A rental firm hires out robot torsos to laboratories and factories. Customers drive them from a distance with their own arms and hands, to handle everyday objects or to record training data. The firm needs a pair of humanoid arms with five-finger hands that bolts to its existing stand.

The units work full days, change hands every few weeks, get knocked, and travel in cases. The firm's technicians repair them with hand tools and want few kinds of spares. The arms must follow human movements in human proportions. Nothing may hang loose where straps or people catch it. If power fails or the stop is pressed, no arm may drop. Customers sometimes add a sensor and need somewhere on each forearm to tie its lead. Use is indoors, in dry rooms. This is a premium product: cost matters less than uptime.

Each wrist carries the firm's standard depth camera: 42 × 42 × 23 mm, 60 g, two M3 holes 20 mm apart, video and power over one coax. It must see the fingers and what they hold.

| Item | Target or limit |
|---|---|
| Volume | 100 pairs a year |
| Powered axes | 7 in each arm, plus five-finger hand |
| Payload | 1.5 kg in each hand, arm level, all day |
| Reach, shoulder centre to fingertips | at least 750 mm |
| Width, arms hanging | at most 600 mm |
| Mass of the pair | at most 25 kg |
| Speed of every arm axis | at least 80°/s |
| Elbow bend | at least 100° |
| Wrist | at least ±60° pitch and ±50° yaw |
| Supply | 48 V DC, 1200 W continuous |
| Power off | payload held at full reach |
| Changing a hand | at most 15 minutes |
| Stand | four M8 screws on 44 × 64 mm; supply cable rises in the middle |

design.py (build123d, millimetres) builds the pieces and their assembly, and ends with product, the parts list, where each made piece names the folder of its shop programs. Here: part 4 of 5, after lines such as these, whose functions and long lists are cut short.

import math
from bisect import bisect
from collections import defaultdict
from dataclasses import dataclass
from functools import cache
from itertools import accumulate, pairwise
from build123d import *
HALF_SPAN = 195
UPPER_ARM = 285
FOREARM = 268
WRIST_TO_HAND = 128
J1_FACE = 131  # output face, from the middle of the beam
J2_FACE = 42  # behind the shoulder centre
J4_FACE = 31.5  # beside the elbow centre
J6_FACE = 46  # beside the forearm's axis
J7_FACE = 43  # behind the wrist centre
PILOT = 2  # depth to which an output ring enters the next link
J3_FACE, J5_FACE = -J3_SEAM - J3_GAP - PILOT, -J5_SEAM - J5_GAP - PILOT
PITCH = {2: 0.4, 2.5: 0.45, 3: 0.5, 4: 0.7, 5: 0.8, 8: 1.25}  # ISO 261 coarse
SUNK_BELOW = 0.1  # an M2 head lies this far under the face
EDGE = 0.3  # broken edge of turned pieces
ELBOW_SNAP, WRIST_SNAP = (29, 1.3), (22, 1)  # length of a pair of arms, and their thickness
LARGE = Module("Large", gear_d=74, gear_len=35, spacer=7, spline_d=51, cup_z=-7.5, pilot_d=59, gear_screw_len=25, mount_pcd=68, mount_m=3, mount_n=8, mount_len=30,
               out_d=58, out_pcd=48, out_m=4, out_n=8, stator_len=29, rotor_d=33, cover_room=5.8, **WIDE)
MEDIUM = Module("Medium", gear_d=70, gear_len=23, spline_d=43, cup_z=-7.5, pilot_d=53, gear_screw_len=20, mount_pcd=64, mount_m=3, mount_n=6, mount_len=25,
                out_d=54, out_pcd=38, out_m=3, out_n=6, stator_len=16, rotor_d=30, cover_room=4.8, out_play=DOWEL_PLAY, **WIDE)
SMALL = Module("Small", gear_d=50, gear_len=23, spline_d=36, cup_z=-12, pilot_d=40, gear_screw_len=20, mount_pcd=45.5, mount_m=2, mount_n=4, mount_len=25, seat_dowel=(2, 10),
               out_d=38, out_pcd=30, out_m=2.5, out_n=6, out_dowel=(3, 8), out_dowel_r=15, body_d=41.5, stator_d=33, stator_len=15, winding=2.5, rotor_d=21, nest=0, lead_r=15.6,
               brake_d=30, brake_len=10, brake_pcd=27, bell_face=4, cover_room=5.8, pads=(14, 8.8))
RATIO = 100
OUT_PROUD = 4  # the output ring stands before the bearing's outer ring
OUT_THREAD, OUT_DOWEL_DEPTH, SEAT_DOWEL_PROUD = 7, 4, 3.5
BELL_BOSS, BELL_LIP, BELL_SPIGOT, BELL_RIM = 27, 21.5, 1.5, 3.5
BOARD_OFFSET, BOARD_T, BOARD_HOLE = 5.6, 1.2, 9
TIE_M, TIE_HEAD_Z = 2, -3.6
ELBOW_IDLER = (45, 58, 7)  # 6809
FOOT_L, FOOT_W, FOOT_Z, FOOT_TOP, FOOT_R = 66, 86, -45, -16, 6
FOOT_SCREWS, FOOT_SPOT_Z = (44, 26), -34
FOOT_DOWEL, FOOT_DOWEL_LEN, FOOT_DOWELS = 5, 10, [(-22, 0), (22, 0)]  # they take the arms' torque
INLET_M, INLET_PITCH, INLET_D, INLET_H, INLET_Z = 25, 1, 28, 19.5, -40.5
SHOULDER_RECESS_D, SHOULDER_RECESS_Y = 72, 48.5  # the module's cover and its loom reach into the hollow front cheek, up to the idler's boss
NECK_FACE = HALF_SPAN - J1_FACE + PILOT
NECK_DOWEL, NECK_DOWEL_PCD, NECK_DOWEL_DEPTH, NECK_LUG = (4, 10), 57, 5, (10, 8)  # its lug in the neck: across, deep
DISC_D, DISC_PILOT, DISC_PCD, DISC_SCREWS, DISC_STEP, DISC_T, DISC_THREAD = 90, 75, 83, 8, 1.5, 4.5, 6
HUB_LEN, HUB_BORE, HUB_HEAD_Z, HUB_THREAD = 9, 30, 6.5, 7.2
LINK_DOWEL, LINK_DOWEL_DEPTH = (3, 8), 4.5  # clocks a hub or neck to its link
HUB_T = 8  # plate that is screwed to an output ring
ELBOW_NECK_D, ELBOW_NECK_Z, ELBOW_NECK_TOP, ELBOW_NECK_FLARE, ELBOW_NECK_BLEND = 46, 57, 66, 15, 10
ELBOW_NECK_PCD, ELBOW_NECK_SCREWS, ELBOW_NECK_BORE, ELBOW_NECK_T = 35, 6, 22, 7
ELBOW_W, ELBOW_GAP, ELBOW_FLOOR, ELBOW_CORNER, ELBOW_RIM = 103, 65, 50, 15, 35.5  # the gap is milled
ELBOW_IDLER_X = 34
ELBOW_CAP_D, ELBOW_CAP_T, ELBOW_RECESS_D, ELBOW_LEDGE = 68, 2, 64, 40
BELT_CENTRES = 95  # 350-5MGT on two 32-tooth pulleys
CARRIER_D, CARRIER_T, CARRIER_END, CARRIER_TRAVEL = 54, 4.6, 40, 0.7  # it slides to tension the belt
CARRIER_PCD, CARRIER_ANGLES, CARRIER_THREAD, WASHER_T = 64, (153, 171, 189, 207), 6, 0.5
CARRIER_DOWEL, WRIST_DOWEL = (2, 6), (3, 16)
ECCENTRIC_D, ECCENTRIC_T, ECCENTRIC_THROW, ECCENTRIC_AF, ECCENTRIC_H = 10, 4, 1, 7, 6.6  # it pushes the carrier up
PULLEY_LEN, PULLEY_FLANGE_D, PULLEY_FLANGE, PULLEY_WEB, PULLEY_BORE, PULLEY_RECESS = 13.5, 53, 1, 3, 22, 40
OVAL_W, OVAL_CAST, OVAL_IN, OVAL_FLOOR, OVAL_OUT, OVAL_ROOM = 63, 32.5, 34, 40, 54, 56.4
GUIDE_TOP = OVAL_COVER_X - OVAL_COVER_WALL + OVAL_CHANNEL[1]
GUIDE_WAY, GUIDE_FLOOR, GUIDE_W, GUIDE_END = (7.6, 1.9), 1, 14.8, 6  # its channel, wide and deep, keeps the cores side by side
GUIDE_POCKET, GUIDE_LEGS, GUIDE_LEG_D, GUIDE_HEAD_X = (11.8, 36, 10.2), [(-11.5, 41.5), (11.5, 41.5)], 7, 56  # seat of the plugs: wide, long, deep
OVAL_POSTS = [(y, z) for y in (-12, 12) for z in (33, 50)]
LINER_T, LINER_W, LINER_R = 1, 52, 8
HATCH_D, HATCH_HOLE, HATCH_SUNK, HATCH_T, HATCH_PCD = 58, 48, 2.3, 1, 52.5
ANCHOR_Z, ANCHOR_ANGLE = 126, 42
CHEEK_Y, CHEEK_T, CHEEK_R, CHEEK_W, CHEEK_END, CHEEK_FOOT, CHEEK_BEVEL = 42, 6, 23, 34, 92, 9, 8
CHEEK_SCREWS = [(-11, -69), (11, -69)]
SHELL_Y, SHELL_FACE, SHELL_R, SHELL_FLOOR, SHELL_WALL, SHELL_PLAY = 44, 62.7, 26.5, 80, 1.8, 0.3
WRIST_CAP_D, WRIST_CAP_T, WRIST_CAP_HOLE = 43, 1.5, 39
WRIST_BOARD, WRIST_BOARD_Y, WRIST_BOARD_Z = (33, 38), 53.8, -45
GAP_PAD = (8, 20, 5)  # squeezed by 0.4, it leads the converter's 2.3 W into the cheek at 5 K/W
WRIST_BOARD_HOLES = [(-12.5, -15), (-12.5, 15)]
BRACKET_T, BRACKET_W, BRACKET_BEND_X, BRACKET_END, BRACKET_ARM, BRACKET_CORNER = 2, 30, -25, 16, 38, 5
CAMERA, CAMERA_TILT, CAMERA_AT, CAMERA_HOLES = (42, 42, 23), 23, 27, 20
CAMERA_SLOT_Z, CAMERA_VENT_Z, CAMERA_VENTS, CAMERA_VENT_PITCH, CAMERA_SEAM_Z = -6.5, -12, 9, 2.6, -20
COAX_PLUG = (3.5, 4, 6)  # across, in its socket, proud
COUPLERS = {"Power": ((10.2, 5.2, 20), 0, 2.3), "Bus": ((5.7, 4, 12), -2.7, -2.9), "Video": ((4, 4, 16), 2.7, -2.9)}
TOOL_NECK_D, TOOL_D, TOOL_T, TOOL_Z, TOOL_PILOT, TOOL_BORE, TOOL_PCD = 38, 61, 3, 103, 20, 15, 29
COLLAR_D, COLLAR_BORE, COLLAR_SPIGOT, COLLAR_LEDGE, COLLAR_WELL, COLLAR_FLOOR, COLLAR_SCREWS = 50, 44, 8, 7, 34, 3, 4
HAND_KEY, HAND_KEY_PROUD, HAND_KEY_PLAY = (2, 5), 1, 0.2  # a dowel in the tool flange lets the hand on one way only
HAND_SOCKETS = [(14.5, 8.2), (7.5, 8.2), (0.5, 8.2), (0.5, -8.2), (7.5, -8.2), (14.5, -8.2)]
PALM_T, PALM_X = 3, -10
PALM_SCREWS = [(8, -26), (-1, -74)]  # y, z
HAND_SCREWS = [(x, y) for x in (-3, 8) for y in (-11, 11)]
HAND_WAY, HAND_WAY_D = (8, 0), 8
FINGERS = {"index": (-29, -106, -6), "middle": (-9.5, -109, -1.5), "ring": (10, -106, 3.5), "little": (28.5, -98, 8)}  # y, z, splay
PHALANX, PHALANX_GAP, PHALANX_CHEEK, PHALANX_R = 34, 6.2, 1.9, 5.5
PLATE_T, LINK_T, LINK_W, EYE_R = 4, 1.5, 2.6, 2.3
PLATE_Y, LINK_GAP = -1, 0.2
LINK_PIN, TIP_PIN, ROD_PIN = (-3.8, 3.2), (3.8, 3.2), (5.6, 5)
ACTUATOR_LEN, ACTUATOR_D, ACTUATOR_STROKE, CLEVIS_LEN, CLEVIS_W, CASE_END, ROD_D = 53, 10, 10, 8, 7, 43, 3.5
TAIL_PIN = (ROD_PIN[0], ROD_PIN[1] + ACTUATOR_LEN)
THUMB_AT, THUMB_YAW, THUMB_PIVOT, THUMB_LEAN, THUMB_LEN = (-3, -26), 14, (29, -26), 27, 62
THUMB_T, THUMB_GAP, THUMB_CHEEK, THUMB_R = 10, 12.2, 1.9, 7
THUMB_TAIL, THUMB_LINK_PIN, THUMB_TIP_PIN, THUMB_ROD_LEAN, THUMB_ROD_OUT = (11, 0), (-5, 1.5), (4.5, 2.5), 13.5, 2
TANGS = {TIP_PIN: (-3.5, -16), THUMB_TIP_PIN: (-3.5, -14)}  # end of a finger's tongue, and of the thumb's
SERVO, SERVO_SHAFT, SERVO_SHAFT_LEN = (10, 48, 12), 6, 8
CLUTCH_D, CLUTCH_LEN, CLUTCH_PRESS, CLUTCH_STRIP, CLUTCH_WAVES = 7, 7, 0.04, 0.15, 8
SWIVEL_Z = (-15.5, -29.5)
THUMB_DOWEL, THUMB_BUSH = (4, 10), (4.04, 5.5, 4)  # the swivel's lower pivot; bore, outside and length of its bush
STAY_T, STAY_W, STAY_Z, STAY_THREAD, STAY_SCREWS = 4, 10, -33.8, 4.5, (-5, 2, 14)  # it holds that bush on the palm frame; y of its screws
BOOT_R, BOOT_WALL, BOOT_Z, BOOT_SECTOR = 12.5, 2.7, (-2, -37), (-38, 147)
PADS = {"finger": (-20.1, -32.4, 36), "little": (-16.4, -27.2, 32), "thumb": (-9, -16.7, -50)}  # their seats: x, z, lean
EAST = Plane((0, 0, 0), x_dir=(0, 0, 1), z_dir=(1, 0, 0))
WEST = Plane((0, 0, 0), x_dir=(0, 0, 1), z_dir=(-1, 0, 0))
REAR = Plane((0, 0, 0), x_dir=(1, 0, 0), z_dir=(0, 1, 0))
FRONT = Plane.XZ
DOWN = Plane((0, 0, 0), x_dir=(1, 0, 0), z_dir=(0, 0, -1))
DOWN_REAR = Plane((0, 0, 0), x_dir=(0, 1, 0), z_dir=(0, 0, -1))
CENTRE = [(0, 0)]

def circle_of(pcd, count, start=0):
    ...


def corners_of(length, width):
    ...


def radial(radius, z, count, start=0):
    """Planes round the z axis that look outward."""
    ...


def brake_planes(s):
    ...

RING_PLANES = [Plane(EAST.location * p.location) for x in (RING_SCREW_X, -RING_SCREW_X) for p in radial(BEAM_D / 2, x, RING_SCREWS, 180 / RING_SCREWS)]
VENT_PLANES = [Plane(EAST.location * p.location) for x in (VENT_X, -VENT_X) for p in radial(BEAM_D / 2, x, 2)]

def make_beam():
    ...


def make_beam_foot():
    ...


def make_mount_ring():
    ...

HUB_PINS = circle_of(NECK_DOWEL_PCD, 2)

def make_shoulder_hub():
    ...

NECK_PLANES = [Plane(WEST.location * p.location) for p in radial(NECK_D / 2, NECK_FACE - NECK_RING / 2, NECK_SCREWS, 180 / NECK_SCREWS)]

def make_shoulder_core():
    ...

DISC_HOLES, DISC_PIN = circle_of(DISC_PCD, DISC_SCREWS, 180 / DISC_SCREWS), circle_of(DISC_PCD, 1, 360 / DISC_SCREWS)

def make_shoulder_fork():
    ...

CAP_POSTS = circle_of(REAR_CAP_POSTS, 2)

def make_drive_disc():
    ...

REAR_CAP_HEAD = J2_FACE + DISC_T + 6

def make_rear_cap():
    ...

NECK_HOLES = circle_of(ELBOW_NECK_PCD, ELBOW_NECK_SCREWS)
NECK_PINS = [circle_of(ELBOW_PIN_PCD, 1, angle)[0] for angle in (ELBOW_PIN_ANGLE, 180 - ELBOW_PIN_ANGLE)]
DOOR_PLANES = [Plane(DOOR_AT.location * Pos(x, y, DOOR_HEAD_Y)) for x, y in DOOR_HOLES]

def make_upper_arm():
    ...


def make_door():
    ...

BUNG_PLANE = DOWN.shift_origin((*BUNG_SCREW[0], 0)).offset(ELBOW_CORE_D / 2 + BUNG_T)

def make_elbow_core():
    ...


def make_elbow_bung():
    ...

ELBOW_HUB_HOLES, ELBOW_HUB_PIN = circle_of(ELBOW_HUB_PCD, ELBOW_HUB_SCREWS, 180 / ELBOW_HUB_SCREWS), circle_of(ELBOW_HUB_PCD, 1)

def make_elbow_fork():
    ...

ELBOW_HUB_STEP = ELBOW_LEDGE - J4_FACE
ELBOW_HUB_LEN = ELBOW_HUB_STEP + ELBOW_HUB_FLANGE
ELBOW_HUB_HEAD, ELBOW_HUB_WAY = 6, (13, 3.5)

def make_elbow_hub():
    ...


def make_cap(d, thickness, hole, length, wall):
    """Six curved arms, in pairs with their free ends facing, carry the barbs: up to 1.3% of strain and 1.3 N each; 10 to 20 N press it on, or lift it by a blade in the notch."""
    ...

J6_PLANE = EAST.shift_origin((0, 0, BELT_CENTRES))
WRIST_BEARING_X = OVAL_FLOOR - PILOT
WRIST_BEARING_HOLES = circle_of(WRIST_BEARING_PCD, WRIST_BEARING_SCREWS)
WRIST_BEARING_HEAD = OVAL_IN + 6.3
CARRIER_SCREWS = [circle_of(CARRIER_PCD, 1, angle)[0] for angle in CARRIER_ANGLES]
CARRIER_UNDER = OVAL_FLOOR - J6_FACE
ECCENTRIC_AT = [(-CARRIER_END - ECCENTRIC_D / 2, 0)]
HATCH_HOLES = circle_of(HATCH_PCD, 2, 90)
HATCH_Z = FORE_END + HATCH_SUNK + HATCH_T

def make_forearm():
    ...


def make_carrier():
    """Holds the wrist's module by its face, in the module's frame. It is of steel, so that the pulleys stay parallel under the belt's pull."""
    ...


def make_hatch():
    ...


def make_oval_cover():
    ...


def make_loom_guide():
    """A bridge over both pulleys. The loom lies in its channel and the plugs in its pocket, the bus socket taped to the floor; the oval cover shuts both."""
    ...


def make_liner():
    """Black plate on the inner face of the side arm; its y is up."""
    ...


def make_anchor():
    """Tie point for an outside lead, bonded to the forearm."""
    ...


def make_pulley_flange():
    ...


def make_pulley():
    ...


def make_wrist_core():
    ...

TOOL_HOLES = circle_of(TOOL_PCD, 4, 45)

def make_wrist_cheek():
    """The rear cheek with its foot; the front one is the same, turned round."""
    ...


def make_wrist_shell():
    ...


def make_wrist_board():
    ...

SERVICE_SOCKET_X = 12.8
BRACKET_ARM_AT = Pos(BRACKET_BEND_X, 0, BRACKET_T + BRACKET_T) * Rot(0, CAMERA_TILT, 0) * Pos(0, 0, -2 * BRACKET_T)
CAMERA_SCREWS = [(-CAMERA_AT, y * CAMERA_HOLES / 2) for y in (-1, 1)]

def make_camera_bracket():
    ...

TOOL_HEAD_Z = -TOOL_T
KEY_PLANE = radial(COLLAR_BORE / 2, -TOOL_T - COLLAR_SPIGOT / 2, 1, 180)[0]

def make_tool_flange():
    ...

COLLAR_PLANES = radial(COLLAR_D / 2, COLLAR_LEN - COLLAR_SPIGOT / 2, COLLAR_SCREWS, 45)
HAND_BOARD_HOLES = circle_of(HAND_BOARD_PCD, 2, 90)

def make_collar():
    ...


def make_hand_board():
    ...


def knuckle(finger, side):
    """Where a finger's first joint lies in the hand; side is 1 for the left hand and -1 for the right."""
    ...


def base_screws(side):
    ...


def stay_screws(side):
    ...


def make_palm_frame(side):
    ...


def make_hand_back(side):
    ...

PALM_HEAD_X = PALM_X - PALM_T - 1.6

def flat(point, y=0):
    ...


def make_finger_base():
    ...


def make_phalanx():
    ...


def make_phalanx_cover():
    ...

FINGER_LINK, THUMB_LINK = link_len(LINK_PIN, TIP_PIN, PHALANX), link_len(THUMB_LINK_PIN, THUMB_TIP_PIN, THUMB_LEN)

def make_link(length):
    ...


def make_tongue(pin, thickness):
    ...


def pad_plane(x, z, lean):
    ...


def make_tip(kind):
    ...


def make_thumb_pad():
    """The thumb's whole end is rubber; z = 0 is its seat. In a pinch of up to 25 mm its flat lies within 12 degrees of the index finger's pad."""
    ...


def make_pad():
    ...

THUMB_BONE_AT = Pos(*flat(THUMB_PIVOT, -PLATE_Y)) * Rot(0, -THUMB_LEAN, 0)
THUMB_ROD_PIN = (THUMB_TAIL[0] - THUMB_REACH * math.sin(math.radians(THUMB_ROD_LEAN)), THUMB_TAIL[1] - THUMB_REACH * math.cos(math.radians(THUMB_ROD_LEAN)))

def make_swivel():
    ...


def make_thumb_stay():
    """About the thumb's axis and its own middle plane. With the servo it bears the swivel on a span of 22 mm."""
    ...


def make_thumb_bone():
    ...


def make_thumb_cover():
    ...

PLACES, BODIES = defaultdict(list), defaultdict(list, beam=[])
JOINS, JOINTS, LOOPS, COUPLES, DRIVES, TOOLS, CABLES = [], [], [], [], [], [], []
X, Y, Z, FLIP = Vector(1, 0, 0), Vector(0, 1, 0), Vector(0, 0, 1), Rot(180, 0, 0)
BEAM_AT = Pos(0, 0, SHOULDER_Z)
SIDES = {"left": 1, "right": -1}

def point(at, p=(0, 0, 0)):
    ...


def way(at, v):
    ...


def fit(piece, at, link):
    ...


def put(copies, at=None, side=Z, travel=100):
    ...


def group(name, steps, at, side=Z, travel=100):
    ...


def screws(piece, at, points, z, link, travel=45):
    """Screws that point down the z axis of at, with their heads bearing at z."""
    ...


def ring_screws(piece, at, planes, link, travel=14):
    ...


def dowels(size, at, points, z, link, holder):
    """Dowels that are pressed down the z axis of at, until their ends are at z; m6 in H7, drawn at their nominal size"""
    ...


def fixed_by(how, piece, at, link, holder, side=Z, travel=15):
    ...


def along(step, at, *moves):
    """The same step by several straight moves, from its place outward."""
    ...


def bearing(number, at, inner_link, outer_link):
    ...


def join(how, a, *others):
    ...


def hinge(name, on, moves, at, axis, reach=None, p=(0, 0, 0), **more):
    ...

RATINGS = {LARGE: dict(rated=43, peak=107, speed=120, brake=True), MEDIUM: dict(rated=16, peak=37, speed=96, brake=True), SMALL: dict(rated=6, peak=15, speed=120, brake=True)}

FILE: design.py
def joint_module(s, at, joint, fixed, output, cover, turns=None, out_at=None):
    """Builds one module. Gives the steps up to its board, and those that close it. turns: the joint of its output, if a belt follows; out_at: how its output ring is turned."""
    rotor, n, family, out_at = f"{joint} rotor", s.name, "Small" if s is SMALL else "Wide", out_at or at
    back, top, board_at = at * Pos(0, 0, s.bearing_z), at * Pos(0, 0, s.board_z - BOARD_T), at * Pos(0, 0, s.board_z) * FLIP
    housing, stator, bell = fit(f"{n} housing", at, fixed), fit(f"{n} stator", at, fixed), fit(f"{family} end bell", back, fixed)
    shaft, magnets, tube = fit(f"{n} shaft", at, rotor), fit(f"{n} rotor", at, rotor), fit(f"{n} cable tube", at, output)
    front, rear, steady = bearing(6802, at * Pos(0, 0, s.wall_z), rotor, fixed), bearing(6703, back, rotor, fixed), bearing(6700, back, output, rotor)
    out_ring, cup, cam = fit(f"{n} output ring", out_at, output), fit(f"{n} flexspline", out_at, output), fit(f"{n} wave generator", at, rotor)
    gear = [out_ring, cup, *(fit(f"{n} {piece}", at, fixed) for piece in ("circular spline", "bearing case", "output seal", *["gear spacer"] * bool(s.spacer)))]
    motor_disc, output_disc, board = fit("Motor encoder ring", back, rotor), fit("Output encoder ring", back, output), fit(f"{family} driver board", board_at, fixed)
    brake_name = "Brake" if s is LARGE else f"{n} brake"
    brake = [fit(piece, at * Pos(0, 0, s.bell_z), link) for piece, link in ((brake_name, fixed), (f"{brake_name} disc", rotor))]
    sleeves = [fit("Lead grommet", back * Pos(*hole, min(-1, s.bell_face - BELL_RIM)), fixed) for hole in s.lead_holes]
    join("press", shaft, front[0], rear[0], steady[1], cam)
    join("press", housing, front[1])
    join("press", bell, rear[1], *sleeves)
    join("glue", housing, stator)
    join("glue", shaft, magnets, motor_disc)
    join("glue", tube, out_ring, output_disc)
    hinge(rotor, fixed, rotor, at, Z)
    sense = next(round(Vector(j["axis"]).dot(Vector(way(at, Z)))) for j in JOINTS if j["name"] == (turns or joint))
    # The gear's cam is drawn round and its splines without teeth
    COUPLES.append({"follows": rotor, "drive": turns or joint, "ratio": -RATIO * sense, "between": [cam, cup], "unit": True})
    DRIVES.append({"joint": joint, "by": [stator, magnets], **RATINGS[s]})
    motor_leads(s, at, fixed)
    bell_steps = [put(bell), put(rear, at, Z, 15), put(sleeves, at, -Z, 15), put(brake, at, Z, 15),
                  *ring_screws(f"Countersunk screw M2x{s.bell_face + 4}", back, [p.offset(-SUNK_BELOW) for p in brake_planes(s)], fixed, 20)]
    # An output ring gets its dowel on the bench, while the gear's cup is empty and an anvil stands in it.
    gear_in = [put(gear, at, Z, 30)] if s.out_play else group(f"{joint} gear", [put(gear), dowels(s.out_dowel, out_at, s.out_pin, -OUT_DOWEL_DEPTH, output, out_ring)], at, Z, 30)
    if s is SMALL:
        clocking = dowels(s.seat_dowel, at, s.seat_pin, s.seat_z - SEAT_DOWEL_PROUD, fixed, housing)
    else:  # the press's nest sets the diamond's lands across the radius; m6 in H7, drawn at its nominal size
        clocking = fixed_by("press", "Diamond pin 3x10", at * Rot(0, 0, 360 / s.mount_n) * Pos(s.mount_pcd / 2, 0, s.seat_z - SEAT_DOWEL_PROUD), fixed, housing, Z, 45)
    # The wave generator is pressed on while the shaft's free rear end stands on an anvil; the gear then slides over it.
    steps = [put(housing), clocking, put(front, at, -Z, 60),
             fixed_by("press", "Shaft seal", at * Pos(0, 0, s.seal_z), fixed, housing, -Z, 60), put(stator, at, -Z, 60),
             *group(f"{joint} shaft", [put(shaft), put(magnets, at, Z, 50), put(steady, at, -Z, 15)], at, -Z, 70), *group(f"{joint} bell", bell_steps, at, -Z, 25),
             put(cam, at, Z, 15), fixed_by("press", "Tube seal", at * Pos(0, 0, s.nose_z), rotor, cam), *gear_in,
             screws(f"Screw M2x{s.gear_screw_len}", at, s.gear_holes, s.gear_screw_z, fixed), put(tube, at, Z, 80), put(motor_disc, at, -Z, 15), put(output_disc, at, -Z, 15),
             *group(f"{joint} board", [put(board), fixed_by("press", "Board grommet", board_at, fixed, board)], at, -Z, 15)]
    lid = fit(cover, top, fixed)
    closing = [put(lid, at, -Z, 35), screws(f"Screw M2x{s.tie_len}", top * FLIP, s.tie_holes, -TIE_HEAD_Z, fixed)]
    return steps, closing


def mounted(s, at, joint, steps, fixed):
    return [*group(f"{joint} module", steps, at, Z, 120), screws(f"Screw M{s.mount_m}x{s.mount_len}", at, s.mount_holes, s.mount_head_z, fixed)]


def pin(length, at, where, link, holder, y=0):
    name = fit(f"Pin 2x{length}", at * Pos(*flat(where, y - length / 2)) * Rot(-90, 0, 0), link)
    join("press", holder, name)
    return put(name, at, Y, length + 8)


def digit(name, on, at, base, kind, reach):
    """A finger or thumb: the actuator turns the long bone, and the crossed link curls the tip with it. at: the bone's pivot."""
    thumb = kind == "thumb"
    length, b, d, tail, rod_pin, thick = (THUMB_LEN, THUMB_LINK_PIN, THUMB_TIP_PIN, THUMB_TAIL, THUMB_ROD_PIN, THUMB_T) if thumb else (PHALANX, LINK_PIN, TIP_PIN, TAIL_PIN, ROD_PIN, PLATE_T)
    family, long_pin, short_pin = ("Thumb", 16, 12) if thumb else ("Finger", 10, 6)
    tip, link, case, rod = (f"{name} {part}" for part in ("tip", "link", "actuator", "rod"))
    tip_at, link_y = at * Pos(0, 0, -length), PLATE_Y + thick / 2 + LINK_GAP + LINK_T / 2
    link_at = at * Pos(*flat(b, link_y)) * Rot(0, -math.degrees(math.atan2(d[0] - b[0], length + b[1] - d[1])), 0)
    case_at = at * Pos(*flat(tail, PLATE_Y)) * Rot(0, THUMB_ROD_LEAN * thumb, 0)
    bone, cover = fit(f"{family} bone", at, name), fit(f"{family} cover", at, name)
    tongue, shell = fit(f"{family} tongue", tip_at, tip), fit(f"{kind.capitalize()} tip", tip_at, tip)
    pad_at = tip_at * pad_plane(*PADS[kind]).location
    pad = fit("Thumb pad" if thumb else "Grip pad", pad_at, tip)
    actuator = [fit("Actuator case", case_at, case), fit("Actuator rod", case_at * Pos(0, 0, -THUMB_ROD_OUT * thumb), rod)]
    join("glue", bone, cover)
    join("glue", shell, tongue, pad)
    rod_seal = fit("Actuator rod seal", case_at, case)
    hinge(name, on, name, at, Y, reach, holds_by=[rod_seal, actuator[1]])  # the seal's drag bears the digit's own weight; under load the screw locks itself
    hinge(tip, name, tip, tip_at, Y)
    hinge(link, on, link, link_at, Y)
    hinge(case, on, case, case_at, Y)
    out = THUMB_ROD_OUT * thumb
    JOINTS.append({"name": rod, "type": "slide", "on": case, "moves": rod, "at": point(case_at, (0, 0, -CASE_END)), "axis": way(case_at, -Z), "range": [-out, ACTUATOR_STROKE - out]})
    LOOPS.extend([{"between": [link, tip], "at": point(tip_at, flat(d, link_y)), "axis": way(at, Y)}, {"between": [rod, name], "at": point(at, flat(rod_pin, PLATE_Y)), "axis": way(at, Y)}])
    # 100 N on a lever of 5.6 mm or more give 6 to 8 N at a finger's pad, and on 9.3 mm or more 10 N at the thumb's.
    DRIVES.append({"joint": name, "by": actuator, "rated": 0.9 if thumb else 0.55, "peak": 1.4 if thumb else 0.8, "speed": 70 if thumb else 100, "brake": False})
    return [put(fit(f"{family} link", link_at, link), at, Y, 20), pin(short_pin, at, b, on, base),
            put(tongue, at, -Y, 25), pin(short_pin, tip_at, d, tip, tongue), put([*actuator, rod_seal], at, X, 30), pin(6, at, tail, on, base, PLATE_Y),
            put(bone, at, Vector(-0.15, 0, -1).normalized(), length + 30), *(pin(long_pin, at, where, name, bone) for where in ((0, 0), (0, -length), rod_pin)),
            put(cover, at, X, 30), put(shell, at, Vector(flat(TANGS[d])).normalized(), 20), put(pad, pad_at, Z, 8)], case_at


def hand(side, at, link):
    sign, word = SIDES[side], side.capitalize()
    frame, across = fit(f"{word} palm frame", at, link), at * Plane.YZ.location
    steps, cases = [put(frame)], {}
    for finger in FINGERS:
        name, finger_at = f"{side} {finger}", at * knuckle(finger, sign)
        base = fit("Finger base", finger_at, link)
        own, cases[name] = digit(name, link, finger_at, base, "little" if finger == "little" else "finger", [0, 80])
        steps += group(name, [put(base), *own], at, X, 30)
    from_palm = lambda points: [(y, -z) for y, z in points]
    steps.append(screws("Screw M2x8", across * FLIP, from_palm(base_screws(sign)), PALM_T - PALM_X, link, 15))
    axis = at * Pos(THUMB_AT[0], sign * THUMB_AT[1], 0)
    swivel_at, swing = axis * Rot(0, 0, 180 + sign * THUMB_YAW), f"{side} thumb swing"
    servo = [fit("Thumb servo", axis * Rot(0, 0, 90 - 90 * sign), link), fit("Thumb servo shaft", swivel_at, swing)]
    swivel, boot = fit("Thumb swivel", swivel_at, swing), fit(f"{word} thumb boot", swivel_at, swing)
    join("glue", swivel, boot)
    hinge(swing, link, swing, axis, Z * sign, [-30, 65], (0, 0, SWIVEL_Z[0]))
    DRIVES.append({"joint": swing, "by": servo, "rated": 0.5, "peak": 0.9, "speed": 100, "brake": False})
    thumb, cases[f"{side} thumb"] = digit(f"{side} thumb", swing, swivel_at * THUMB_BONE_AT, swivel, "thumb", [-10, 20])
    join("press", collar := fit("Hand collar", at, link), grommet := fit("Palm grommet", at * Pos(HAND_WAY), link))
    clutch = fixed_by("press", "Tolerance ring", axis * Pos(0, 0, SWIVEL_Z[0] - CLUTCH_LEN - EDGE), swing, swivel)
    join("press", servo[1], *clutch["put"])
    stay_at = axis * Pos(0, 0, STAY_Z + STAY_T / 2) * Rot(90 - 90 * sign, 0, 0)
    stay = fit("Thumb stay", stay_at, link)
    pinned, swivel_in = group(swing, [put(swivel), dowels(THUMB_DOWEL, axis * FLIP, CENTRE, -STAY_Z - THUMB_DOWEL[1], swing, swivel), clutch], at)
    bushed, stay_in = group(f"{side} thumb stay", [put(stay), fixed_by("press", "Thumb bush", axis * Pos(0, 0, STAY_Z), link, stay)], at)
    steps += [put(servo, at, X, 30), put(collar, at, Z, 20), screws("Screw M3x10", at, HAND_SCREWS[:2], COLLAR_FLOOR, link), screws("Screw M3x6", at, HAND_SCREWS[2:], COLLAR_FLOOR, link),
              put(grommet, at, Z, 30), pinned, along(swivel_in, swivel_at, -Z * (SERVO_SHAFT_LEN + 1), X * 40),
              bushed, along(stay_in, at, -Z * (STAY_T + 0.5), -Y * sign * 60), screws("Screw M2x8", across * FLIP, from_palm(stay_screws(sign)), PALM_T - PALM_X, link, 15),
              put(fit("Hand board", at * Pos(0, 0, COLLAR_LEDGE), link), at, Z, 25), screws("Screw M2x6", at, HAND_BOARD_HOLES, COLLAR_LEDGE + BOARD_T, link),
              put(boot, swivel_at, X, 60), put(fit(f"{word} hand back", at, link), at, X, 40), put(fit(f"{word} palm cover", at, link), at, -X, 40),
              screws("Tapping screw 2.2x13", across * FLIP, from_palm((sign * y, z) for y, z in PALM_SCREWS), -PALM_HEAD_X, link, 15), *thumb]
    TOOLS.append({"on": frame, "at": point(at, (-35, 0, -95)), "payload_kg": 1.5})
    hand_leads(side, at, link, cases, swivel_at)
    return steps


def wrist_cheek(name, at, link, driven):
    """A cheek, then its shell; the driven cheek's shell holds the wrist board, whose leads are plugged in as it goes on. Gives the steps, the cheek and the shell."""
    cheek, shell, inside = fit("Wrist cheek", at, link), fit("Wrist shell", at, link), at * FRONT.location
    fastening = screws("Tapping screw 2.2x13", inside, CHEEK_SCREWS, -CHEEK_Y, link, 20)
    if not driven:
        return group(name, [put(shell), put(cheek, inside, Z, 70), fastening], at, Y, 60), cheek, shell
    board_at = inside * Pos(0, WRIST_BOARD_Z, -WRIST_BOARD_Y)
    board, socket = fit("Wrist board", board_at, link), fit("Service socket", board_at * Pos(SERVICE_SOCKET_X, 0, BOARD_T), link)
    join("solder", board, socket)
    inserts = screws("Insert M2x3", board_at, WRIST_BOARD_HOLES, 0, link, 15)
    join("press", shell, *inserts["put"])  # melted in
    filled = [put(shell), inserts, *group(f"{link} board", [put(board), put(socket, inside, Z, 10)], inside, Z, 70), screws("Screw M2x4", board_at, WRIST_BOARD_HOLES, BOARD_T, link, 15),
              fixed_by("glue", "Thermal pad", board_at * Pos(0, 0, BOARD_T), link, board, Z, 70)]
    return [put(cheek, at, Y, 60), screws("Screw M2.5x10", at * REAR.location, SMALL.out_holes, CHEEK_Y + CHEEK_T, link),
            fixed_by("press", "Wrist grommet", at, link, cheek, -Y), *group(name, filled, at, Y, 70), fastening], cheek, shell


def dowelled(name, at, link):
    """A piece that gets its dowel on the bench, and then goes on a medium module's output ring."""
    return group(f"{name} with its dowel", [put(name), dowels(MEDIUM.out_dowel, at * FLIP, MEDIUM.out_pin, SEAT_DOWEL_PROUD - MEDIUM.out_dowel[1], link, name)], at, Z, 40)


def lining(name, at, link):
    """The loom's plug passes the bore of a hub, which a slit grommet then lines."""
    return fixed_by("press", "Hub grommet", at * Pos(0, 0, -PILOT), link, name)

def arm(side):
    sign = SIDES[side]
    core, fork, upper, elbow, fore, pulley, wrist, palm = (f"{side} {n}" for n in ("shoulder", "shoulder fork", "upper arm", "elbow fork", "forearm", "wrist pulley", "wrist", "hand"))
    j1, j2, j3, j4, j5, j6, j7 = (f"{side} {n}" for n in ("shoulder pitch", "shoulder abduction", "upper arm roll", "elbow", "forearm roll", "wrist pitch", "wrist yaw"))
    about_z, about_y = Rot(0, 0, 90 - 90 * sign), Rot(0, 90 - 90 * sign, 0)
    s_at = BEAM_AT * Pos(sign * HALF_SPAN, 0, 0)
    e_at = s_at * Pos(0, 0, -UPPER_ARM)
    w_at = e_at * Pos(0, 0, -FOREARM)
    f_at = w_at * about_z
    m1 = BEAM_AT * about_z * EAST.offset(J1_FACE).location * Rot(0, 0, 180)
    m2 = s_at * about_y * REAR.offset(J2_FACE).location * Rot(0, 0, 180)
    m3 = s_at * DOWN_REAR.offset(-J3_FACE).location
    m4 = e_at * EAST.offset(J4_FACE).location
    m5 = e_at * DOWN.offset(-J5_FACE).location
    m6 = f_at * J6_PLANE.offset(J6_FACE).location
    m7 = w_at * about_y * REAR.offset(J7_FACE).location
    hinge(j1, "beam", core, s_at, -X, [-170, 170], (sign * (J1_FACE - HALF_SPAN), 0, 0))
    hinge(j2, core, fork, s_at, -Y * sign, [-15, 150])
    hinge(j3, fork, upper, m3, Z * sign, [-170, 170])
    hinge(j4, upper, elbow, e_at, -X, [-10, 120])  # just beyond 120 the slanted faces of upper arm and fork meet
    hinge(j5, elbow, fore, m5, Z * sign, [-170, 170])
    hinge(j6, fore, wrist, w_at, -X, [-70, 70], (sign * WRIST_BEARING_X, 0, 0))
    hinge(pulley, fore, pulley, w_at, -X, [-70, 70], (sign * J6_FACE, 0, BELT_CENTRES))
    # The fork straddles the side arm: beyond 20 degrees of outward yaw the controller holds the pitch to 55 degrees at 30 of yaw, 42 at 45, and 32 at 60.
    hinge(j7, wrist, palm, w_at, Y * sign, [-60, 60])
    bracket_at, tool_at, h_at = f_at * Pos(0, 0, -CHEEK_END - BRACKET_T), f_at * Pos(0, 0, -TOOL_Z), f_at * Pos(0, 0, -WRIST_TO_HAND)
    tilted = bracket_at * BRACKET_ARM_AT
    camera_at = tilted * Pos(-CAMERA_AT, 0, 0) * about_z
    plug_at = camera_at * Pos(0, CAMERA[1] / 2 - COAX_PLUG[1], CAMERA_SLOT_Z) * REAR.location
    couplers = harness(side, (m1, m2, m3, m4, m5, m6, m7), (core, fork, upper, elbow, fore, wrist, palm), s_at, e_at, w_at, h_at, plug_at)

    # J1 in the beam
    steps = [put(fit("Mount ring", m1 * Pos(0, 0, LARGE.seat_z), "beam"), m1, Z, 50),
             *ring_screws("Countersunk screw M3x8", BEAM_AT, [p for p in RING_PLANES if p.origin.X * sign > 0], "beam")]
    steps += mounted(LARGE, m1, j1, sum(joint_module(LARGE, m1, j1, "beam", core, "Large cover"), []), "beam")
    for p in VENT_PLANES:
        steps += ring_screws("Vent" if p.origin.Z > 0 else "Drain plug", BEAM_AT, [p] if p.origin.X * sign > 0 else [], "beam")
    hub = fit("Shoulder hub", m1, core)
    steps += [*group(f"{core} hub", [put(hub), dowels(NECK_DOWEL, m1, HUB_PINS, HUB_LEN - NECK_DOWEL_DEPTH, core, hub)], m1, Z, 30),
              screws("Screw M4x12", m1, LARGE.out_holes, HUB_HEAD_Z, core), put(couplers[0], s_at, Z, 70)]

    # The shoulder is built aside: J3 in the fork, the fork over the core, J2 through its rear cheek. Its loom is joined 80 mm off the hub, and the loop is coiled into the neck.
    casting, disc_at = fit("Shoulder fork", s_at, fork), s_at * REAR.offset(J2_FACE).location
    idler = bearing(6805, s_at * FRONT.offset(SHOULDER_RECESS_Y).location, core, fork)
    join("press", casting, idler[1])
    roll_at = s_at * DOWN.offset(-J3_FACE).location
    fork_steps = [put(casting), dowels(LINK_DOWEL, disc_at, DISC_PIN, DISC_STEP - LINK_DOWEL_DEPTH, fork, casting), put(idler, s_at, Y, 120),
                  *mounted(MEDIUM, m3, j3, sum(joint_module(MEDIUM, m3, j3, fork, upper, "Medium cover", out_at=roll_at), []), fork),
                  along(fixed_by("press", "Shoulder grommet", s_at, fork, casting), s_at, (0, 1, 6), Y * 25)]
    shoulder = [put(fit("Shoulder core", s_at * about_y, core)), *group(fork, fork_steps, s_at, -Z, 130),
                *mounted(LARGE, m2, j2, sum(joint_module(LARGE, m2, j2, core, fork, "Shoulder axle cover", out_at=disc_at), []), core),
                put(disc := fit("Drive disc", disc_at, fork), disc_at, Z, 40), lining(disc, disc_at, fork), screws("Screw M4x10", disc_at, LARGE.out_holes, DISC_T, fork), screws("Screw M3x8", disc_at, DISC_HOLES, DISC_T, fork)]
    steps += [put(couplers[1], m1, Z, 20), *group(core, shoulder, m1, Z, 50), *ring_screws("Countersunk screw M4x10", s_at * about_y, NECK_PLANES, core),
              put(couplers[2], s_at, Y, 30), put(fit("Shoulder rear cap", s_at, fork), s_at, Y, 40), screws("Screw M3x10", disc_at, CAP_POSTS, REAR_CAP_HEAD - J2_FACE, fork)]

    # upper arm and elbow core with J4; their loom is joined through the door
    casting = fit("Elbow core", e_at, upper)
    steps += [*dowelled(fit("Upper arm", e_at, upper), roll_at, upper), screws("Screw M3x14", roll_at, MEDIUM.out_holes, HUB_T, upper, 130),
              *group(f"{side} elbow core", [put(casting), dowels(LINK_DOWEL, e_at, NECK_PINS, ELBOW_NECK_TOP - LINK_DOWEL_DEPTH, upper, casting)], e_at, -Z, 40),
              screws("Screw M3x14", e_at * FLIP, NECK_HOLES, ELBOW_NECK_T - ELBOW_NECK_TOP, upper, 120),
              put(fit("Elbow bung", e_at, upper), e_at, -Z, 20), *ring_screws("Countersunk screw M2x8", e_at, [BUNG_PLANE.offset(-SUNK_BELOW)], upper)]
    inside, closing = joint_module(MEDIUM, m4, j4, upper, elbow, "Elbow axle cover")
    steps += [*mounted(MEDIUM, m4, j4, inside, upper), put(couplers[3], e_at, Y, 30),
              put(fit("Upper arm door", e_at, upper), e_at, Y, 15), *ring_screws("Countersunk screw M3x8", e_at, DOOR_PLANES, upper)]

    # elbow fork with J5; hub and axle go in through its cheeks
    casting = fit("Elbow fork", e_at, elbow)
    idler = bearing(6809, e_at * WEST.offset(ELBOW_IDLER_X).location, upper, elbow)
    join("press", casting, idler[1])
    join("press", closing[0]["put"][0], idler[0])
    steps += group(elbow, [put(casting), dowels(LINK_DOWEL, m4, ELBOW_HUB_PIN, ELBOW_HUB_STEP - LINK_DOWEL_DEPTH, elbow, casting),
                           *mounted(MEDIUM, m5, j5, sum(joint_module(MEDIUM, m5, j5, elbow, fore, "Medium cover", out_at=m5 * about_z), []), elbow),
                           along(fixed_by("press", "Elbow grommet", e_at, elbow, casting), e_at, Z * 10, X * 25)], e_at, -Z, 90)
    hub = fit("Elbow hub", m4, elbow)
    steps += [*dowelled(hub, m4, elbow), lining(hub, m4, elbow), screws("Screw M3x12", m4, MEDIUM.out_holes, ELBOW_HUB_HEAD, elbow), screws("Screw M3x10", m4, ELBOW_HUB_HOLES, ELBOW_HUB_LEN, elbow),
              put(couplers[4], e_at, X, 30), *closing, put(idler, e_at, -X, 30), fixed_by("snap", "Circlip 45", e_at * WEST.offset(ELBOW_IDLER_X + ELBOW_IDLER[2]).location, upper, closing[0]["put"][0]),
              *(fixed_by("snap", "Elbow cap", e_at * p.offset(ELBOW_W / 2 - ELBOW_CAP_T).location, elbow, casting) for p in (EAST, WEST))]

    # forearm with J6, wrist bearing and belt; with the carrier out, a ratchet reaches the screws of J5, and the loom's loop comes to the opening
    casting, side_at, axle = fit("Forearm", f_at, fore), f_at * Plane.YZ.location, f_at * EAST.location
    hatch_at, spigot_at = f_at * DOWN.offset(-HATCH_Z).location, w_at * about_y * Plane.YZ.location
    steps += [*dowelled(casting, m5 * about_z, fore), screws("Screw M3x14", m5, MEDIUM.out_holes, HUB_T, fore, 110), along(put(couplers[5]), f_at, -Z * 25, X * 80),
              put(fit("Forearm hatch", hatch_at, fore), hatch_at, Z, 15), screws("Screw M2x4", hatch_at, HATCH_HOLES, HATCH_T, fore),
              fixed_by("glue", "Cable anchor", f_at * Rot(0, 0, 180 - sign * ANCHOR_ANGLE) * Pos(0, 0, ANCHOR_Z), fore, casting, X)]
    carried = sum(joint_module(SMALL, m6, j6, fore, pulley, "Small cover", pulley), [])
    carried += [dowels(CARRIER_DOWEL, m6, SMALL.seat_pin, -OUT_PROUD - OUT_DOWEL_DEPTH, fore, f"Small bearing case-{len(PLACES['Small bearing case'])}"),
                put(fit("Belt carrier", m6, fore), m6, Z, 15), screws(f"Screw M2x{SMALL.mount_len}", m6 * FLIP, SMALL.mount_holes, -SMALL.seat_z, fore)]
    steps += [*group(f"{j6} module", carried, m6, Z, 120),
              put([fit("Wrist bearing inner", spigot_at * Pos(0, 0, WRIST_BEARING_X), wrist), fit("Wrist bearing outer", axle * Pos(0, 0, WRIST_BEARING_X), fore)], axle, Z, 30),
              screws("Screw M2.5x6", axle, WRIST_BEARING_HOLES, WRIST_BEARING_HEAD, fore), put(fit("Side liner", side_at * Pos(0, 0, OVAL_IN - LINER_T), fore), axle, -Z, 30)]
    block_name = fit("Wrist core", w_at * about_y, wrist)
    steps += group(wrist, [put(block_name), dowels(WRIST_DOWEL, spigot_at, SMALL.out_pin, WRIST_BEARING_X - LINK_DOWEL_DEPTH, wrist, block_name),
                           *mounted(SMALL, m7, j7, sum(joint_module(SMALL, m7, j7, wrist, palm, "Small cover", out_at=m7 * about_z), []), wrist)], axle, -Z, 40)
    driven_at, top = spigot_at * Pos(0, 0, J6_FACE), CARRIER_UNDER + CARRIER_T
    belt, driving, driven = fit("Belt", f_at, fore), fit("Pulley", m6, pulley), fit("Pulley", driven_at, wrist)
    COUPLES.insert(0, {"follows": pulley, "drive": j6, "between": [driven, driving], "belt": belt})
    guide = fit("Loom guide", f_at, fore)
    join("glue", next(copy for copy in couplers[6] if copy.startswith("Bus socket")), guide)
    # The belt goes on slack; 1.5 N m on the eccentric tension it, and the carrier's screws are then tightened.
    steps += [put([fit("Pulley flange", m6, pulley), fit("Pulley flange", driven_at, wrist)], axle, Z, 30),
              put(belt, axle, Z, 30), put([driving, driven], axle, Z, 30), screws("Screw M2.5x8", m6, SMALL.out_holes, PULLEY_WEB, pulley), screws("Screw M2.5x16", driven_at, SMALL.out_holes, PULLEY_WEB, wrist),
              screws("Belt eccentric", m6, ECCENTRIC_AT, CARRIER_UNDER, fore), screws("Screw M3x12", m6, ECCENTRIC_AT, CARRIER_UNDER + ECCENTRIC_H, fore),
              screws("Washer M3", m6, CARRIER_SCREWS, top, fore), screws("Screw M3x10", m6, CARRIER_SCREWS, top + WASHER_T, fore),
              fixed_by("press", "Pulley grommet", m6, pulley, driving), fixed_by("press", "Pulley grommet", driven_at, wrist, driven),
              put(guide, axle, Z, 30), screws("Screw M2x20", side_at, GUIDE_LEGS, GUIDE_HEAD_X, fore), put(couplers[6], axle, Z, 20),
              put(fit("Oval cover", f_at, fore), axle, Z, 40), screws("Tapping screw 2.2x13", side_at * FLIP, [(y, -z) for y, z in OVAL_POSTS], LINER_T - OVAL_IN, fore, 20)]

    # wrist fork, camera and hand
    rear_steps, _, rear_shell = wrist_cheek(f"{side} rear shell", w_at, palm, True)
    front_steps, front_cheek, front_shell = wrist_cheek(f"{side} front cheek", w_at * Rot(0, 0, 180), palm, False)
    idler = bearing(6802, w_at * FRONT.offset(J7_FACE).location, wrist, palm)
    join("press", front_cheek, idler[1])
    join("press", block_name, idler[0])
    steps += [*rear_steps, *front_steps, put(idler, w_at, -Y, 30), fixed_by("snap", "Circlip 15", w_at * FRONT.offset(CHEEK_Y + CHEEK_T).location, wrist, block_name),
              *(fixed_by("snap", "Wrist cap", w_at * p.location, palm, shell) for p, shell in zip(radial(SHELL_FACE - WRIST_CAP_T, 0, 2, 90), (rear_shell, front_shell)))]
    steps += group(f"{side} camera", [put(fit("Camera bracket", bracket_at, palm)), put(camera := fit("Camera", camera_at, palm), tilted, -Z, 20),
                                      screws("Screw M3x6", tilted, CAMERA_SCREWS, BRACKET_T, palm)], f_at, -Z, 40)
    flange = fit("Tool flange", tool_at, palm)
    steps += [*group(f"{side} tool flange", [put(flange), dowels(HAND_KEY, tool_at * KEY_PLANE.location, CENTRE, HAND_KEY_PROUD - HAND_KEY[1], palm, flange)], f_at, -Z, 40),
              screws("Screw M3x20", tool_at * FLIP, TOOL_HOLES, -TOOL_HEAD_Z - 1, palm), fixed_by("press", "Flange grommet", tool_at * Pos(0, 0, TOOL_HEAD_Z), palm, flange, -Z, 30),
              fixed_by("snap", "Coax plug", plug_at, palm, camera), *group(palm, hand(side, h_at, palm), f_at, -Z, 30), *ring_screws("Countersunk screw M3x6", h_at, COLLAR_PLANES, palm)]
    return steps


# ================================================================ cables
CORE_D, COAX_D, PHASE_D, THIN_LEAD_D, SERVO_LEAD_D = 1.7, 1.4, 1.4, 1, 1.2
BEND = 3.15  # bend radius in diameters
LOOM_R, LOOM_HEIGHT = BEND * CORE_D, 2.8  # its bends; how far it lies above a driver board
CORES = {COUPLERS["Bus"][1]: ("Bus", "grey rubber"), -0.9: ("Power", "red rubber"), 0.9: ("Power", "black rubber")}  # from the loom's middle: bus with stop line, 48 V, return
COAX_LANE, HAND_LANES = COUPLERS["Video"][1], (-1.5, 0, 1.5)


def corners(link, at, radius, *points):
    return [(link, (at * Pos(*p)).position, radius) for p in points]


def cable(d, way_points, finish="black rubber"):
    """A cable of straight runs and round bends through corners (link, point, radius)."""
    through = []
    for (_, a, _), (link, p, radius), (_, b, _) in zip(way_points[:1] + way_points, way_points, way_points[1:] + way_points[-1:]):
        u, v = (p - a if p != a else b - p).normalized(), (b - p if b != p else p - a).normalized()
        angle = math.acos(min(1, u.dot(v)))
        if angle < 0.02:
            through.append([link, p, u])
            continue
        inward, start, count = (v - u * u.dot(v)).normalized(), p - u * radius * math.tan(angle / 2), math.ceil(angle / 0.4)
        for t in (angle * k / count for k in range(count + 1)):
            through.append([link, start + (u * math.sin(t) + inward * (1 - math.cos(t))) * radius, u * math.cos(t) + inward * math.sin(t)])
    CABLES.append({"d": d, "finish": finish, "through": [[link, [round(c, 3) for c in p], [round(c, 4) for c in u]] for link, p, u in through]})


def motor_leads(s, at, link):
    """Three phase wires pass outside the brake, and the brake's lead leaves its rim."""
    (motor, brake), pitch = s.lead_holes, THIN_LEAD_D + 0.05
    d, spots = (PHASE_D, circle_of(1.2 * PHASE_D, 3)) if s.nest else (THIN_LEAD_D, [(0, 0), *circle_of(2 * pitch, 2, 30)])
    for spot in spots:
        cable(d, corners(link, at * Pos(motor), 0, (*spot, s.stator_end), (*spot, s.board_z)), "red rubber")
    cable(THIN_LEAD_D, corners(link, at, 0, (*(c * (s.brake_d + pitch) / 2 / s.lead_r for c in brake), s.bell_z + 3), (*brake, s.board_z)), "blue rubber")


def hand_leads(side, at, link, cases, swivel_at):
    sign, radius, top = SIDES[side], BEND * SERVO_LEAD_D, COLLAR_LEDGE + BOARD_T
    holes = [(x, sign * y) for x, y in circle_of(3.6, 6)]
    down = lambda k, z: corners(link, at, 0, (HAND_SOCKETS[k][0], sign * HAND_SOCKETS[k][1], top + 2.2)) + corners(link, at * Pos(HAND_WAY), radius, (*holes[k], top + 2.2), (*holes[k], z))
    for (k, z), finger in zip(((5, -24), (0, -32), (2, -32), (1, -13)), FINGERS):
        cable(SERVO_LEAD_D, down(k, z) + corners(f"{side} {finger} actuator", cases[f"{side} {finger}"], radius, (4.3, 0, 6), (4.3, 0, -CLEVIS_LEN)))
    cable(SERVO_LEAD_D, down(3, -PALM_T - 5) + corners(link, at, radius, (THUMB_AT[0] + SERVO[0] / 2, 0, -PALM_T - 6)))
    under = STAY_Z - 0.9
    cable(SERVO_LEAD_D, down(4, under) + corners(link, at, radius, (THUMB_AT[0], sign * (THUMB_AT[1] + BOOT_R + 3), under)) + corners(f"{side} thumb swing", swivel_at, radius, (0, 0, under), (22, 0, under))
          + corners(f"{side} thumb actuator", cases[f"{side} thumb"], radius, (-5, 0, -CLEVIS_LEN - 3)))


def loom(link, at, across, *points):
    """Corners of a loom whose cores lie side by side along across."""
    return [(link, (at * Pos(*p)).position, across) for p in points]


def coiled(link, at, across, *points):
    """The same for a loom that also bends in its own plane; it comes from the first point, which is left out."""
    spots, run = [(at * Pos(*p)).position for p in points], []
    ways = [(b - a).normalized() for a, b in pairwise(spots)]
    for p, u, v in zip(spots[1:], ways, ways[1:] + ways[-1:]):
        mitre = across - u * (across.dot(u + v) / u.dot(u + v))
        run.append((link, p, mitre))
        across = mitre - v * mitre.dot(v)
    return run


def lane(run, offset):
    """The corners of one core of a loom; where the loom twists, the core winds round its middle."""
    points = []
    for (link, p, a), (_, q, b) in pairwise(run):
        points.append((link, p + a * offset, LOOM_R))
        middle = Axis((0, 0, 0), q - p)
        a, b = (v - middle.direction * v.dot(middle.direction) for v in (a, b))
        twist = math.degrees(math.atan2(a.cross(b).dot(middle.direction), a.dot(b)))
        if abs(twist) > 8:
            points += [(link, p + (q - p) * (0.2 + 0.1 * k) + a.rotate(middle, twist * k / 4) * offset, LOOM_R) for k in range(5)]
    return points + [(link, p + a * offset, LOOM_R) for link, p, a in run[-1:]]


def coupled(before, after, power_side):
    """Puts the three plugs and sockets where one loom ends and the next begins. Gives their copies, and for each kind the looms that lead to it and from it."""
    link, start, across = before[-1]
    ahead = (after[0][1] - start).normalized()
    up = ahead.cross(across) * math.copysign(1, ahead.cross(across).dot(power_side))
    copies, runs = [], {}
    for kind, ((_, _, length), offset, layer) in COUPLERS.items():
        mouth = start + ahead * COUPLERS["Power"][0][2] / 2 + up * layer
        copies += [fit(f"{kind} {half}", Plane(mouth + across * offset, x_dir=across, z_dir=ahead).location, link) for half in ("plug", "socket")]
        near, far = ((name, p + up * layer, a) for name, p, a in (before[-2], after[0]))
        runs[kind] = [*before[:-2], near, (link, mouth - ahead * length / 2, across)], [(link, mouth + ahead * length / 2, across), far, *after[1:]]
    return copies, runs


def harness(side, modules, links, s_at, e_at, w_at, h_at, plug_at):
    """Each module has two tails: one leaves its cover's notch and ends in sockets, the other leaves its hollow shaft and ends in plugs. Gives the seven joined sets."""
    core, fork, upper, elbow, fore, wrist, palm = links
    sign = SIDES[side]
    about_z, about_y = Rot(0, 0, 90 - 90 * sign), Rot(0, 90 - 90 * sign, 0)
    f_at, lid, pocket = w_at * about_z, GUIDE_TOP - GUIDE_WAY[1] / 2, GUIDE_TOP - GUIDE_POCKET[2] + COUPLERS["Bus"][0][1] / 2 - COUPLERS["Bus"][2]
    y1, y2, y3, y4, y5, y6, y7 = (Vector(way(at, Y)) for at in modules)
    # The service loop in the shoulder's neck, with the plugs half way round it.
    neck = coiled(core, s_at * about_y, y2, (-NECK_FACE, 0, 0), *((-48, y, z) for y, z in ((0, 0), (-17.5, 0), (-17.5, 16.5), (-9, 16.5), (16.5, 16.5), (22, 4), (18, -12), (6, -18), (-9, -18))), (-33, -23, 0), (-33, -30, 0))
    # a module's size; the way to the plugs, and on from the sockets; the side on which the power plug lies; the last corner before its board (radius, height)
    legs = [(LARGE, loom("beam", BEAM_AT * about_z, y1, (3, 0, INLET_Z + INLET_H), (3, 0, -15.5), (14, 0, -15.5), (14, 0, -29.1), (19.5, 0, -29.1)), [], -Z, (29.1, LOOM_HEIGHT)),
            (LARGE, neck[:4], neck[4:], X * sign, (33, LOOM_HEIGHT)),
            (MEDIUM, loom(fork, s_at, y3, (0, 52, 0), (0, 52, -7)), loom(fork, s_at, y3, (0, 52, -31), (0, 49.5, -40), (0, 49.5, -54), (0, 38, -64)), -Y, (35, LOOM_HEIGHT)),
            (MEDIUM, loom(upper, e_at, y3, (0, 0, 133), (0, 33, 133), (0, 33, 126)), loom(upper, e_at, y3, (0, 33, 94), (0, 0, 86)) + loom(upper, e_at, y4, (0, 0, 56)), Y, (30, LOOM_HEIGHT)),
            (MEDIUM, loom(elbow, e_at, y5, (41.5, 0, 0), (41.5, 0, -6.5)), loom(elbow, e_at, y5, (41.5, 0, -49)), X, (35, LOOM_HEIGHT)),
            (SMALL, loom(fore, f_at, y6, (0, 0, 133), (24, 0, 133), (24, 0, 122), (15, 0, 122), (7, 0, 123), (4, 0, 123)), loom(fore, f_at, y6, (-19, 0, 123), (-28, 0, 126), (-38, 0, 126), (-38, 0, 114.5)), -Z, (19.5, LOOM_HEIGHT)),
            (SMALL, loom(fore, f_at, y6, (lid, 0, BELT_CENTRES), (lid, 0, 63.2), (pocket, 0, 59), (pocket, 0, 57.5)),
             loom(fore, f_at, y6, (pocket, 0, 36), (lid, 0, 31.8), (lid, 0, 0)) + loom(wrist, f_at, y7, (22.8, 0, 0)), X * sign, (22.8, 5))]
    couplers, tail, coax = [], [], []
    for at, (s, before, after, power_side, (radius, height)) in zip(modules, legs):
        (fixed, _, across), top = (before + after)[-1], s.board_z - BOARD_T
        copies, runs = coupled(before, after + loom(fixed, at, across, (radius, 0, top - height)), power_side)
        couplers.append(copies)
        for offset, (kind, finish) in CORES.items():
            cable(CORE_D, lane(tail + runs[kind][0], offset), finish)
            cable(CORE_D, lane(runs[kind][1] + loom(fixed, at, across, (s.pads[0], 0, top - height + 1.4)), offset), finish)
        cable(COAX_D, lane(coax + runs["Video"][0], COAX_LANE))
        tail = loom(fixed, at, across, (s.pads[1], 0, top - 2), (0, 0, top - 4))
        coax = runs["Video"][1] + loom(fixed, at, across, (0, 0, top - LOOM_HEIGHT))
    board_top, board_end, socket_y = WRIST_BOARD_Z + WRIST_BOARD[1] / 2, WRIST_BOARD_Z - WRIST_BOARD[1] / 2, WRIST_BOARD_Y - BOARD_T - 1
    last, x, beside_pad = loom(palm, w_at, -X * sign, (0, socket_y, 0), (0, socket_y, -19)), -sign * COAX_LANE, GAP_PAD[0] / 2 + 2
    # The hand's lead makes a service loop in the tool flange's spigot, so that it is plugged with the hand held 60 mm off.
    to_hand = loom(palm, w_at, X, (0, socket_y, board_end), (0, socket_y, -76), (0, 0, -79)) + coiled(
        palm, h_at, X, (0, 0, 30), (0, 0, 16.5), (0, -14, 16.5), (-13, -8, 16.5), (-13, 7, 16.5), (0, 14.5, 16.5), (14, 12, 12.5), (14, 0, 12.5), (4, 0, 12.5), (-2, 0, COLLAR_LEDGE + BOARD_T + 1.2))
    for (offset, (_, finish)), hand_lane in zip(CORES.items(), HAND_LANES):
        cable(PHASE_D, lane(tail + last + loom(palm, w_at, -X * sign, (0, socket_y, board_top)), offset), finish)
        cable(PHASE_D, lane(to_hand, hand_lane), finish)
    cable(COAX_D, lane(coax + last, COAX_LANE) + corners(palm, w_at, LOOM_R, (x, 49, -25), (beside_pad, 49, -34), (beside_pad, 49, -56), (x, 49, -65), (x, 49, -73), (x, 31, -73), (-sign * 26, 31, -73))
          + corners(palm, plug_at, LOOM_R, (0, 0, sum(COAX_PLUG[1:]) + 6.5), (0, 0, sum(COAX_PLUG[1:]))))
    return couplers


# ================================================================ materials and bought units
AL, STRONG_AL, CAST, SHEET, NYLON, STEEL, STAINLESS, RUBBER = "aluminium 6061-T6", "aluminium 7075-T6", "aluminium A356", "aluminium 5052-H32", "PA12", "alloy steel 42CrMo4", "stainless steel 304", "rubber NBR"
GREY, DARK_GREY, BLACK, ANODISED, BARE, BOARD = "#8b8e93 paint", "#6c6e72 paint", "#1b1b1c paint", "black anodised", "aluminium", "green plastic"
GEARS = {s: f"strain wave reducer size {size}, 100:1, hollow, with sealed crossed-roller output bearing, {rated} N m rated, {peak} N m repeated peak"
         for s, size, rated, peak in ((LARGE, "20, long cup, high torque", 52, 107), (MEDIUM, "17, short cup", 16, 37), (SMALL, "14, flat", 7.7, 19))}
MOTORS = {LARGE: "frameless brushless motor 50 x 29, 48 V, 0.8 ohm, 0.62 N m at 4 A, 1.55 N m at 10 A", MEDIUM: "frameless brushless motor 50 x 16, 48 V, 2 ohm, 0.3 N m at 2 A, 0.68 N m at 4.5 A",
          SMALL: "frameless brushless motor 33 x 15, 48 V, 10 ohm, 0.09 N m at 0.9 A, 0.23 N m at 2.3 A"}
BRAKES = {s: f"spring-applied brake {s.brake_d} x {s.brake_len} with floating disc, {torque} N m, 48 V {watts} W" for s, torque, watts in ((LARGE, 0.6, 5), (MEDIUM, 0.3, 4), (SMALL, 0.09, 3))}
POWER_COUPLER = "keyed plug and socket XT30U, 2 x 15 A, 30 A peak"
BUS_COUPLER = "keyed latching in-line plug and socket, 3-way, pitch 1.25, 2 A"
VIDEO_COUPLER = "MMCX snap-on in-line coax plug and socket"
ACTUATOR = "micro linear servo actuator, self-locking screw, sealed rod, 10 mm stroke, 13 mm/s, 100 N, 150 N at stall, 8 V 0.6 A"
SERVO_NAME = "micro worm-gear servo 10 x 12 x 48 with a through shaft, 0.5 N m, 0.9 N m at stall, 8 V 0.6 A"


def made(folder, material, finish):
    return {"folder": folder, "material": material, "finish": finish}


def bought(name, grams, finish, material, **more):
    return {"bought": name, "grams": grams, "finish": finish, "material": material, **more}


def screw(name):
    return {"bought": name, "finish": "blackened steel"}


def threads(m, points, z0, z1, male=False, pitch=None):
    return [{"male": male, "d": m, "pitch": pitch or PITCH[m], "from": [x, y, z0], "to": [x, y, z1]} for x, y in points]


def both(**angles):
    return {f"{side} {name.replace('_', ' ')}": angle for side in SIDES for name, angle in angles.items()}


if __name__ == "__main__":
    foot = fit("Beam foot", BEAM_AT, "beam")
    order = [put(foot), dowels((FOOT_DOWEL, FOOT_DOWEL_LEN), BEAM_AT, FOOT_DOWELS, FOOT_Z, "beam", foot), put(fit("Beam", BEAM_AT, "beam"), BEAM_AT), screws("Screw M5x10", BEAM_AT, corners_of(*FOOT_SCREWS), FOOT_SPOT_Z, "beam", 90),
             screws("Inlet", BEAM_AT, CENTRE, INLET_Z, "beam", 90), *arm("left"), *arm("right")]

    assembly = Compound(children=[
        *[at * make_beam() for at in PLACES["Beam"]],  # Beam
        *[at * make_beam_foot() for at in PLACES["Beam foot"]],  # Beam foot
        *[at * make_mount_ring() for at in PLACES["Mount ring"]],  # Mount ring
        *[at * make_shoulder_hub() for at in PLACES["Shoulder hub"]],  # Shoulder hub
        *[at * make_shoulder_core() for at in PLACES["Shoulder core"]],  # Shoulder core
        *[at * make_shoulder_fork() for at in PLACES["Shoulder fork"]],  # Shoulder fork
        *[at * make_drive_disc() for at in PLACES["Drive disc"]],  # Drive disc
        *[at * make_rear_cap() for at in PLACES["Shoulder rear cap"]],  # Shoulder rear cap
        *[at * make_upper_arm() for at in PLACES["Upper arm"]],  # Upper arm
        *[at * make_elbow_core() for at in PLACES["Elbow core"]],  # Elbow core
        *[at * make_elbow_bung() for at in PLACES["Elbow bung"]],  # Elbow bung
        *[at * make_elbow_fork() for at in PLACES["Elbow fork"]],  # Elbow fork
        *[at * make_elbow_hub() for at in PLACES["Elbow hub"]],  # Elbow hub
        *[at * make_door() for at in PLACES["Upper arm door"]],  # Upper arm door

        *[at * make_carrier() for at in PLACES["Belt carrier"]],  # Belt carrier
        *[at * make_cap(ELBOW_CAP_D, ELBOW_CAP_T, ELBOW_RECESS_D, *ELBOW_SNAP) for at in PLACES["Elbow cap"]],  # Elbow cap
        *[at * make_forearm() for at in PLACES["Forearm"]],  # Forearm
        *[at * make_hatch() for at in PLACES["Forearm hatch"]],  # Forearm hatch
        *[at * make_anchor() for at in PLACES["Cable anchor"]],  # Cable anchor
        *[at * make_liner() for at in PLACES["Side liner"]],  # Side liner
        *[at * make_oval_cover() for at in PLACES["Oval cover"]],  # Oval cover
        *[at * make_pulley() for at in PLACES["Pulley"]],  # Pulley
        *[at * make_pulley_flange() for at in PLACES["Pulley flange"]],  # Pulley flange
        *[at * make_loom_guide() for at in PLACES["Loom guide"]],  # Loom guide
        *[at * make_wrist_core() for at in PLACES["Wrist core"]],  # Wrist core
        *[at * make_wrist_cheek() for at in PLACES["Wrist cheek"]],  # Wrist cheek
        *[at * make_wrist_shell() for at in PLACES["Wrist shell"]],  # Wrist shell
        *[at * make_cap(WRIST_CAP_D, WRIST_CAP_T, WRIST_CAP_HOLE, *WRIST_SNAP) for at in PLACES["Wrist cap"]],  # Wrist cap
        *[at * make_wrist_board() for at in PLACES["Wrist board"]],  # Wrist board
        *[at * make_camera_bracket() for at in PLACES["Camera bracket"]],  # Camera bracket
        *[at * make_tool_flange() for at in PLACES["Tool flange"]],  # Tool flange
        *[at * make_collar() for at in PLACES["Hand collar"]],  # Hand collar
        *[at * make_hand_board() for at in PLACES["Hand board"]],  # Hand board
        *[at * make_finger_base() for at in PLACES["Finger base"]],  # Finger base
        *[at * make_phalanx() for at in PLACES["Finger bone"]],  # Finger bone
        *[at * make_phalanx_cover() for at in PLACES["Finger cover"]],  # Finger cover
        *[at * make_link(FINGER_LINK) for at in PLACES["Finger link"]],  # Finger link
        *[at * make_tongue(TIP_PIN, PLATE_T) for at in PLACES["Finger tongue"]],  # Finger tongue
        *[at * make_tip("finger") for at in PLACES["Finger tip"]],  # Finger tip
        *[at * make_tip("little") for at in PLACES["Little tip"]],  # Little tip
        *[at * make_swivel() for at in PLACES["Thumb swivel"]],  # Thumb swivel
        *[at * make_thumb_bone() for at in PLACES["Thumb bone"]],  # Thumb bone
        *[at * make_thumb_cover() for at in PLACES["Thumb cover"]],  # Thumb cover
        *[at * make_link(THUMB_LINK) for at in PLACES["Thumb link"]],  # Thumb link
        *[at * make_tongue(THUMB_TIP_PIN, THUMB_T) for at in PLACES["Thumb tongue"]],  # Thumb tongue
        *[at * make_tip("thumb") for at in PLACES["Thumb tip"]],  # Thumb tip
        *[at * make_thumb_pad() for at in PLACES["Thumb pad"]],  # Thumb pad
        *[at * make_thumb_stay() for at in PLACES["Thumb stay"]],  # Thumb stay
        *[at * make_pad() for at in PLACES["Grip pad"]],  # Grip pad
        *[at * make_palm_frame(1) for at in PLACES["Left palm frame"]],  # Left palm frame
        *[at * make_hand_back(1) for at in PLACES["Left hand back"]],  # Left hand back
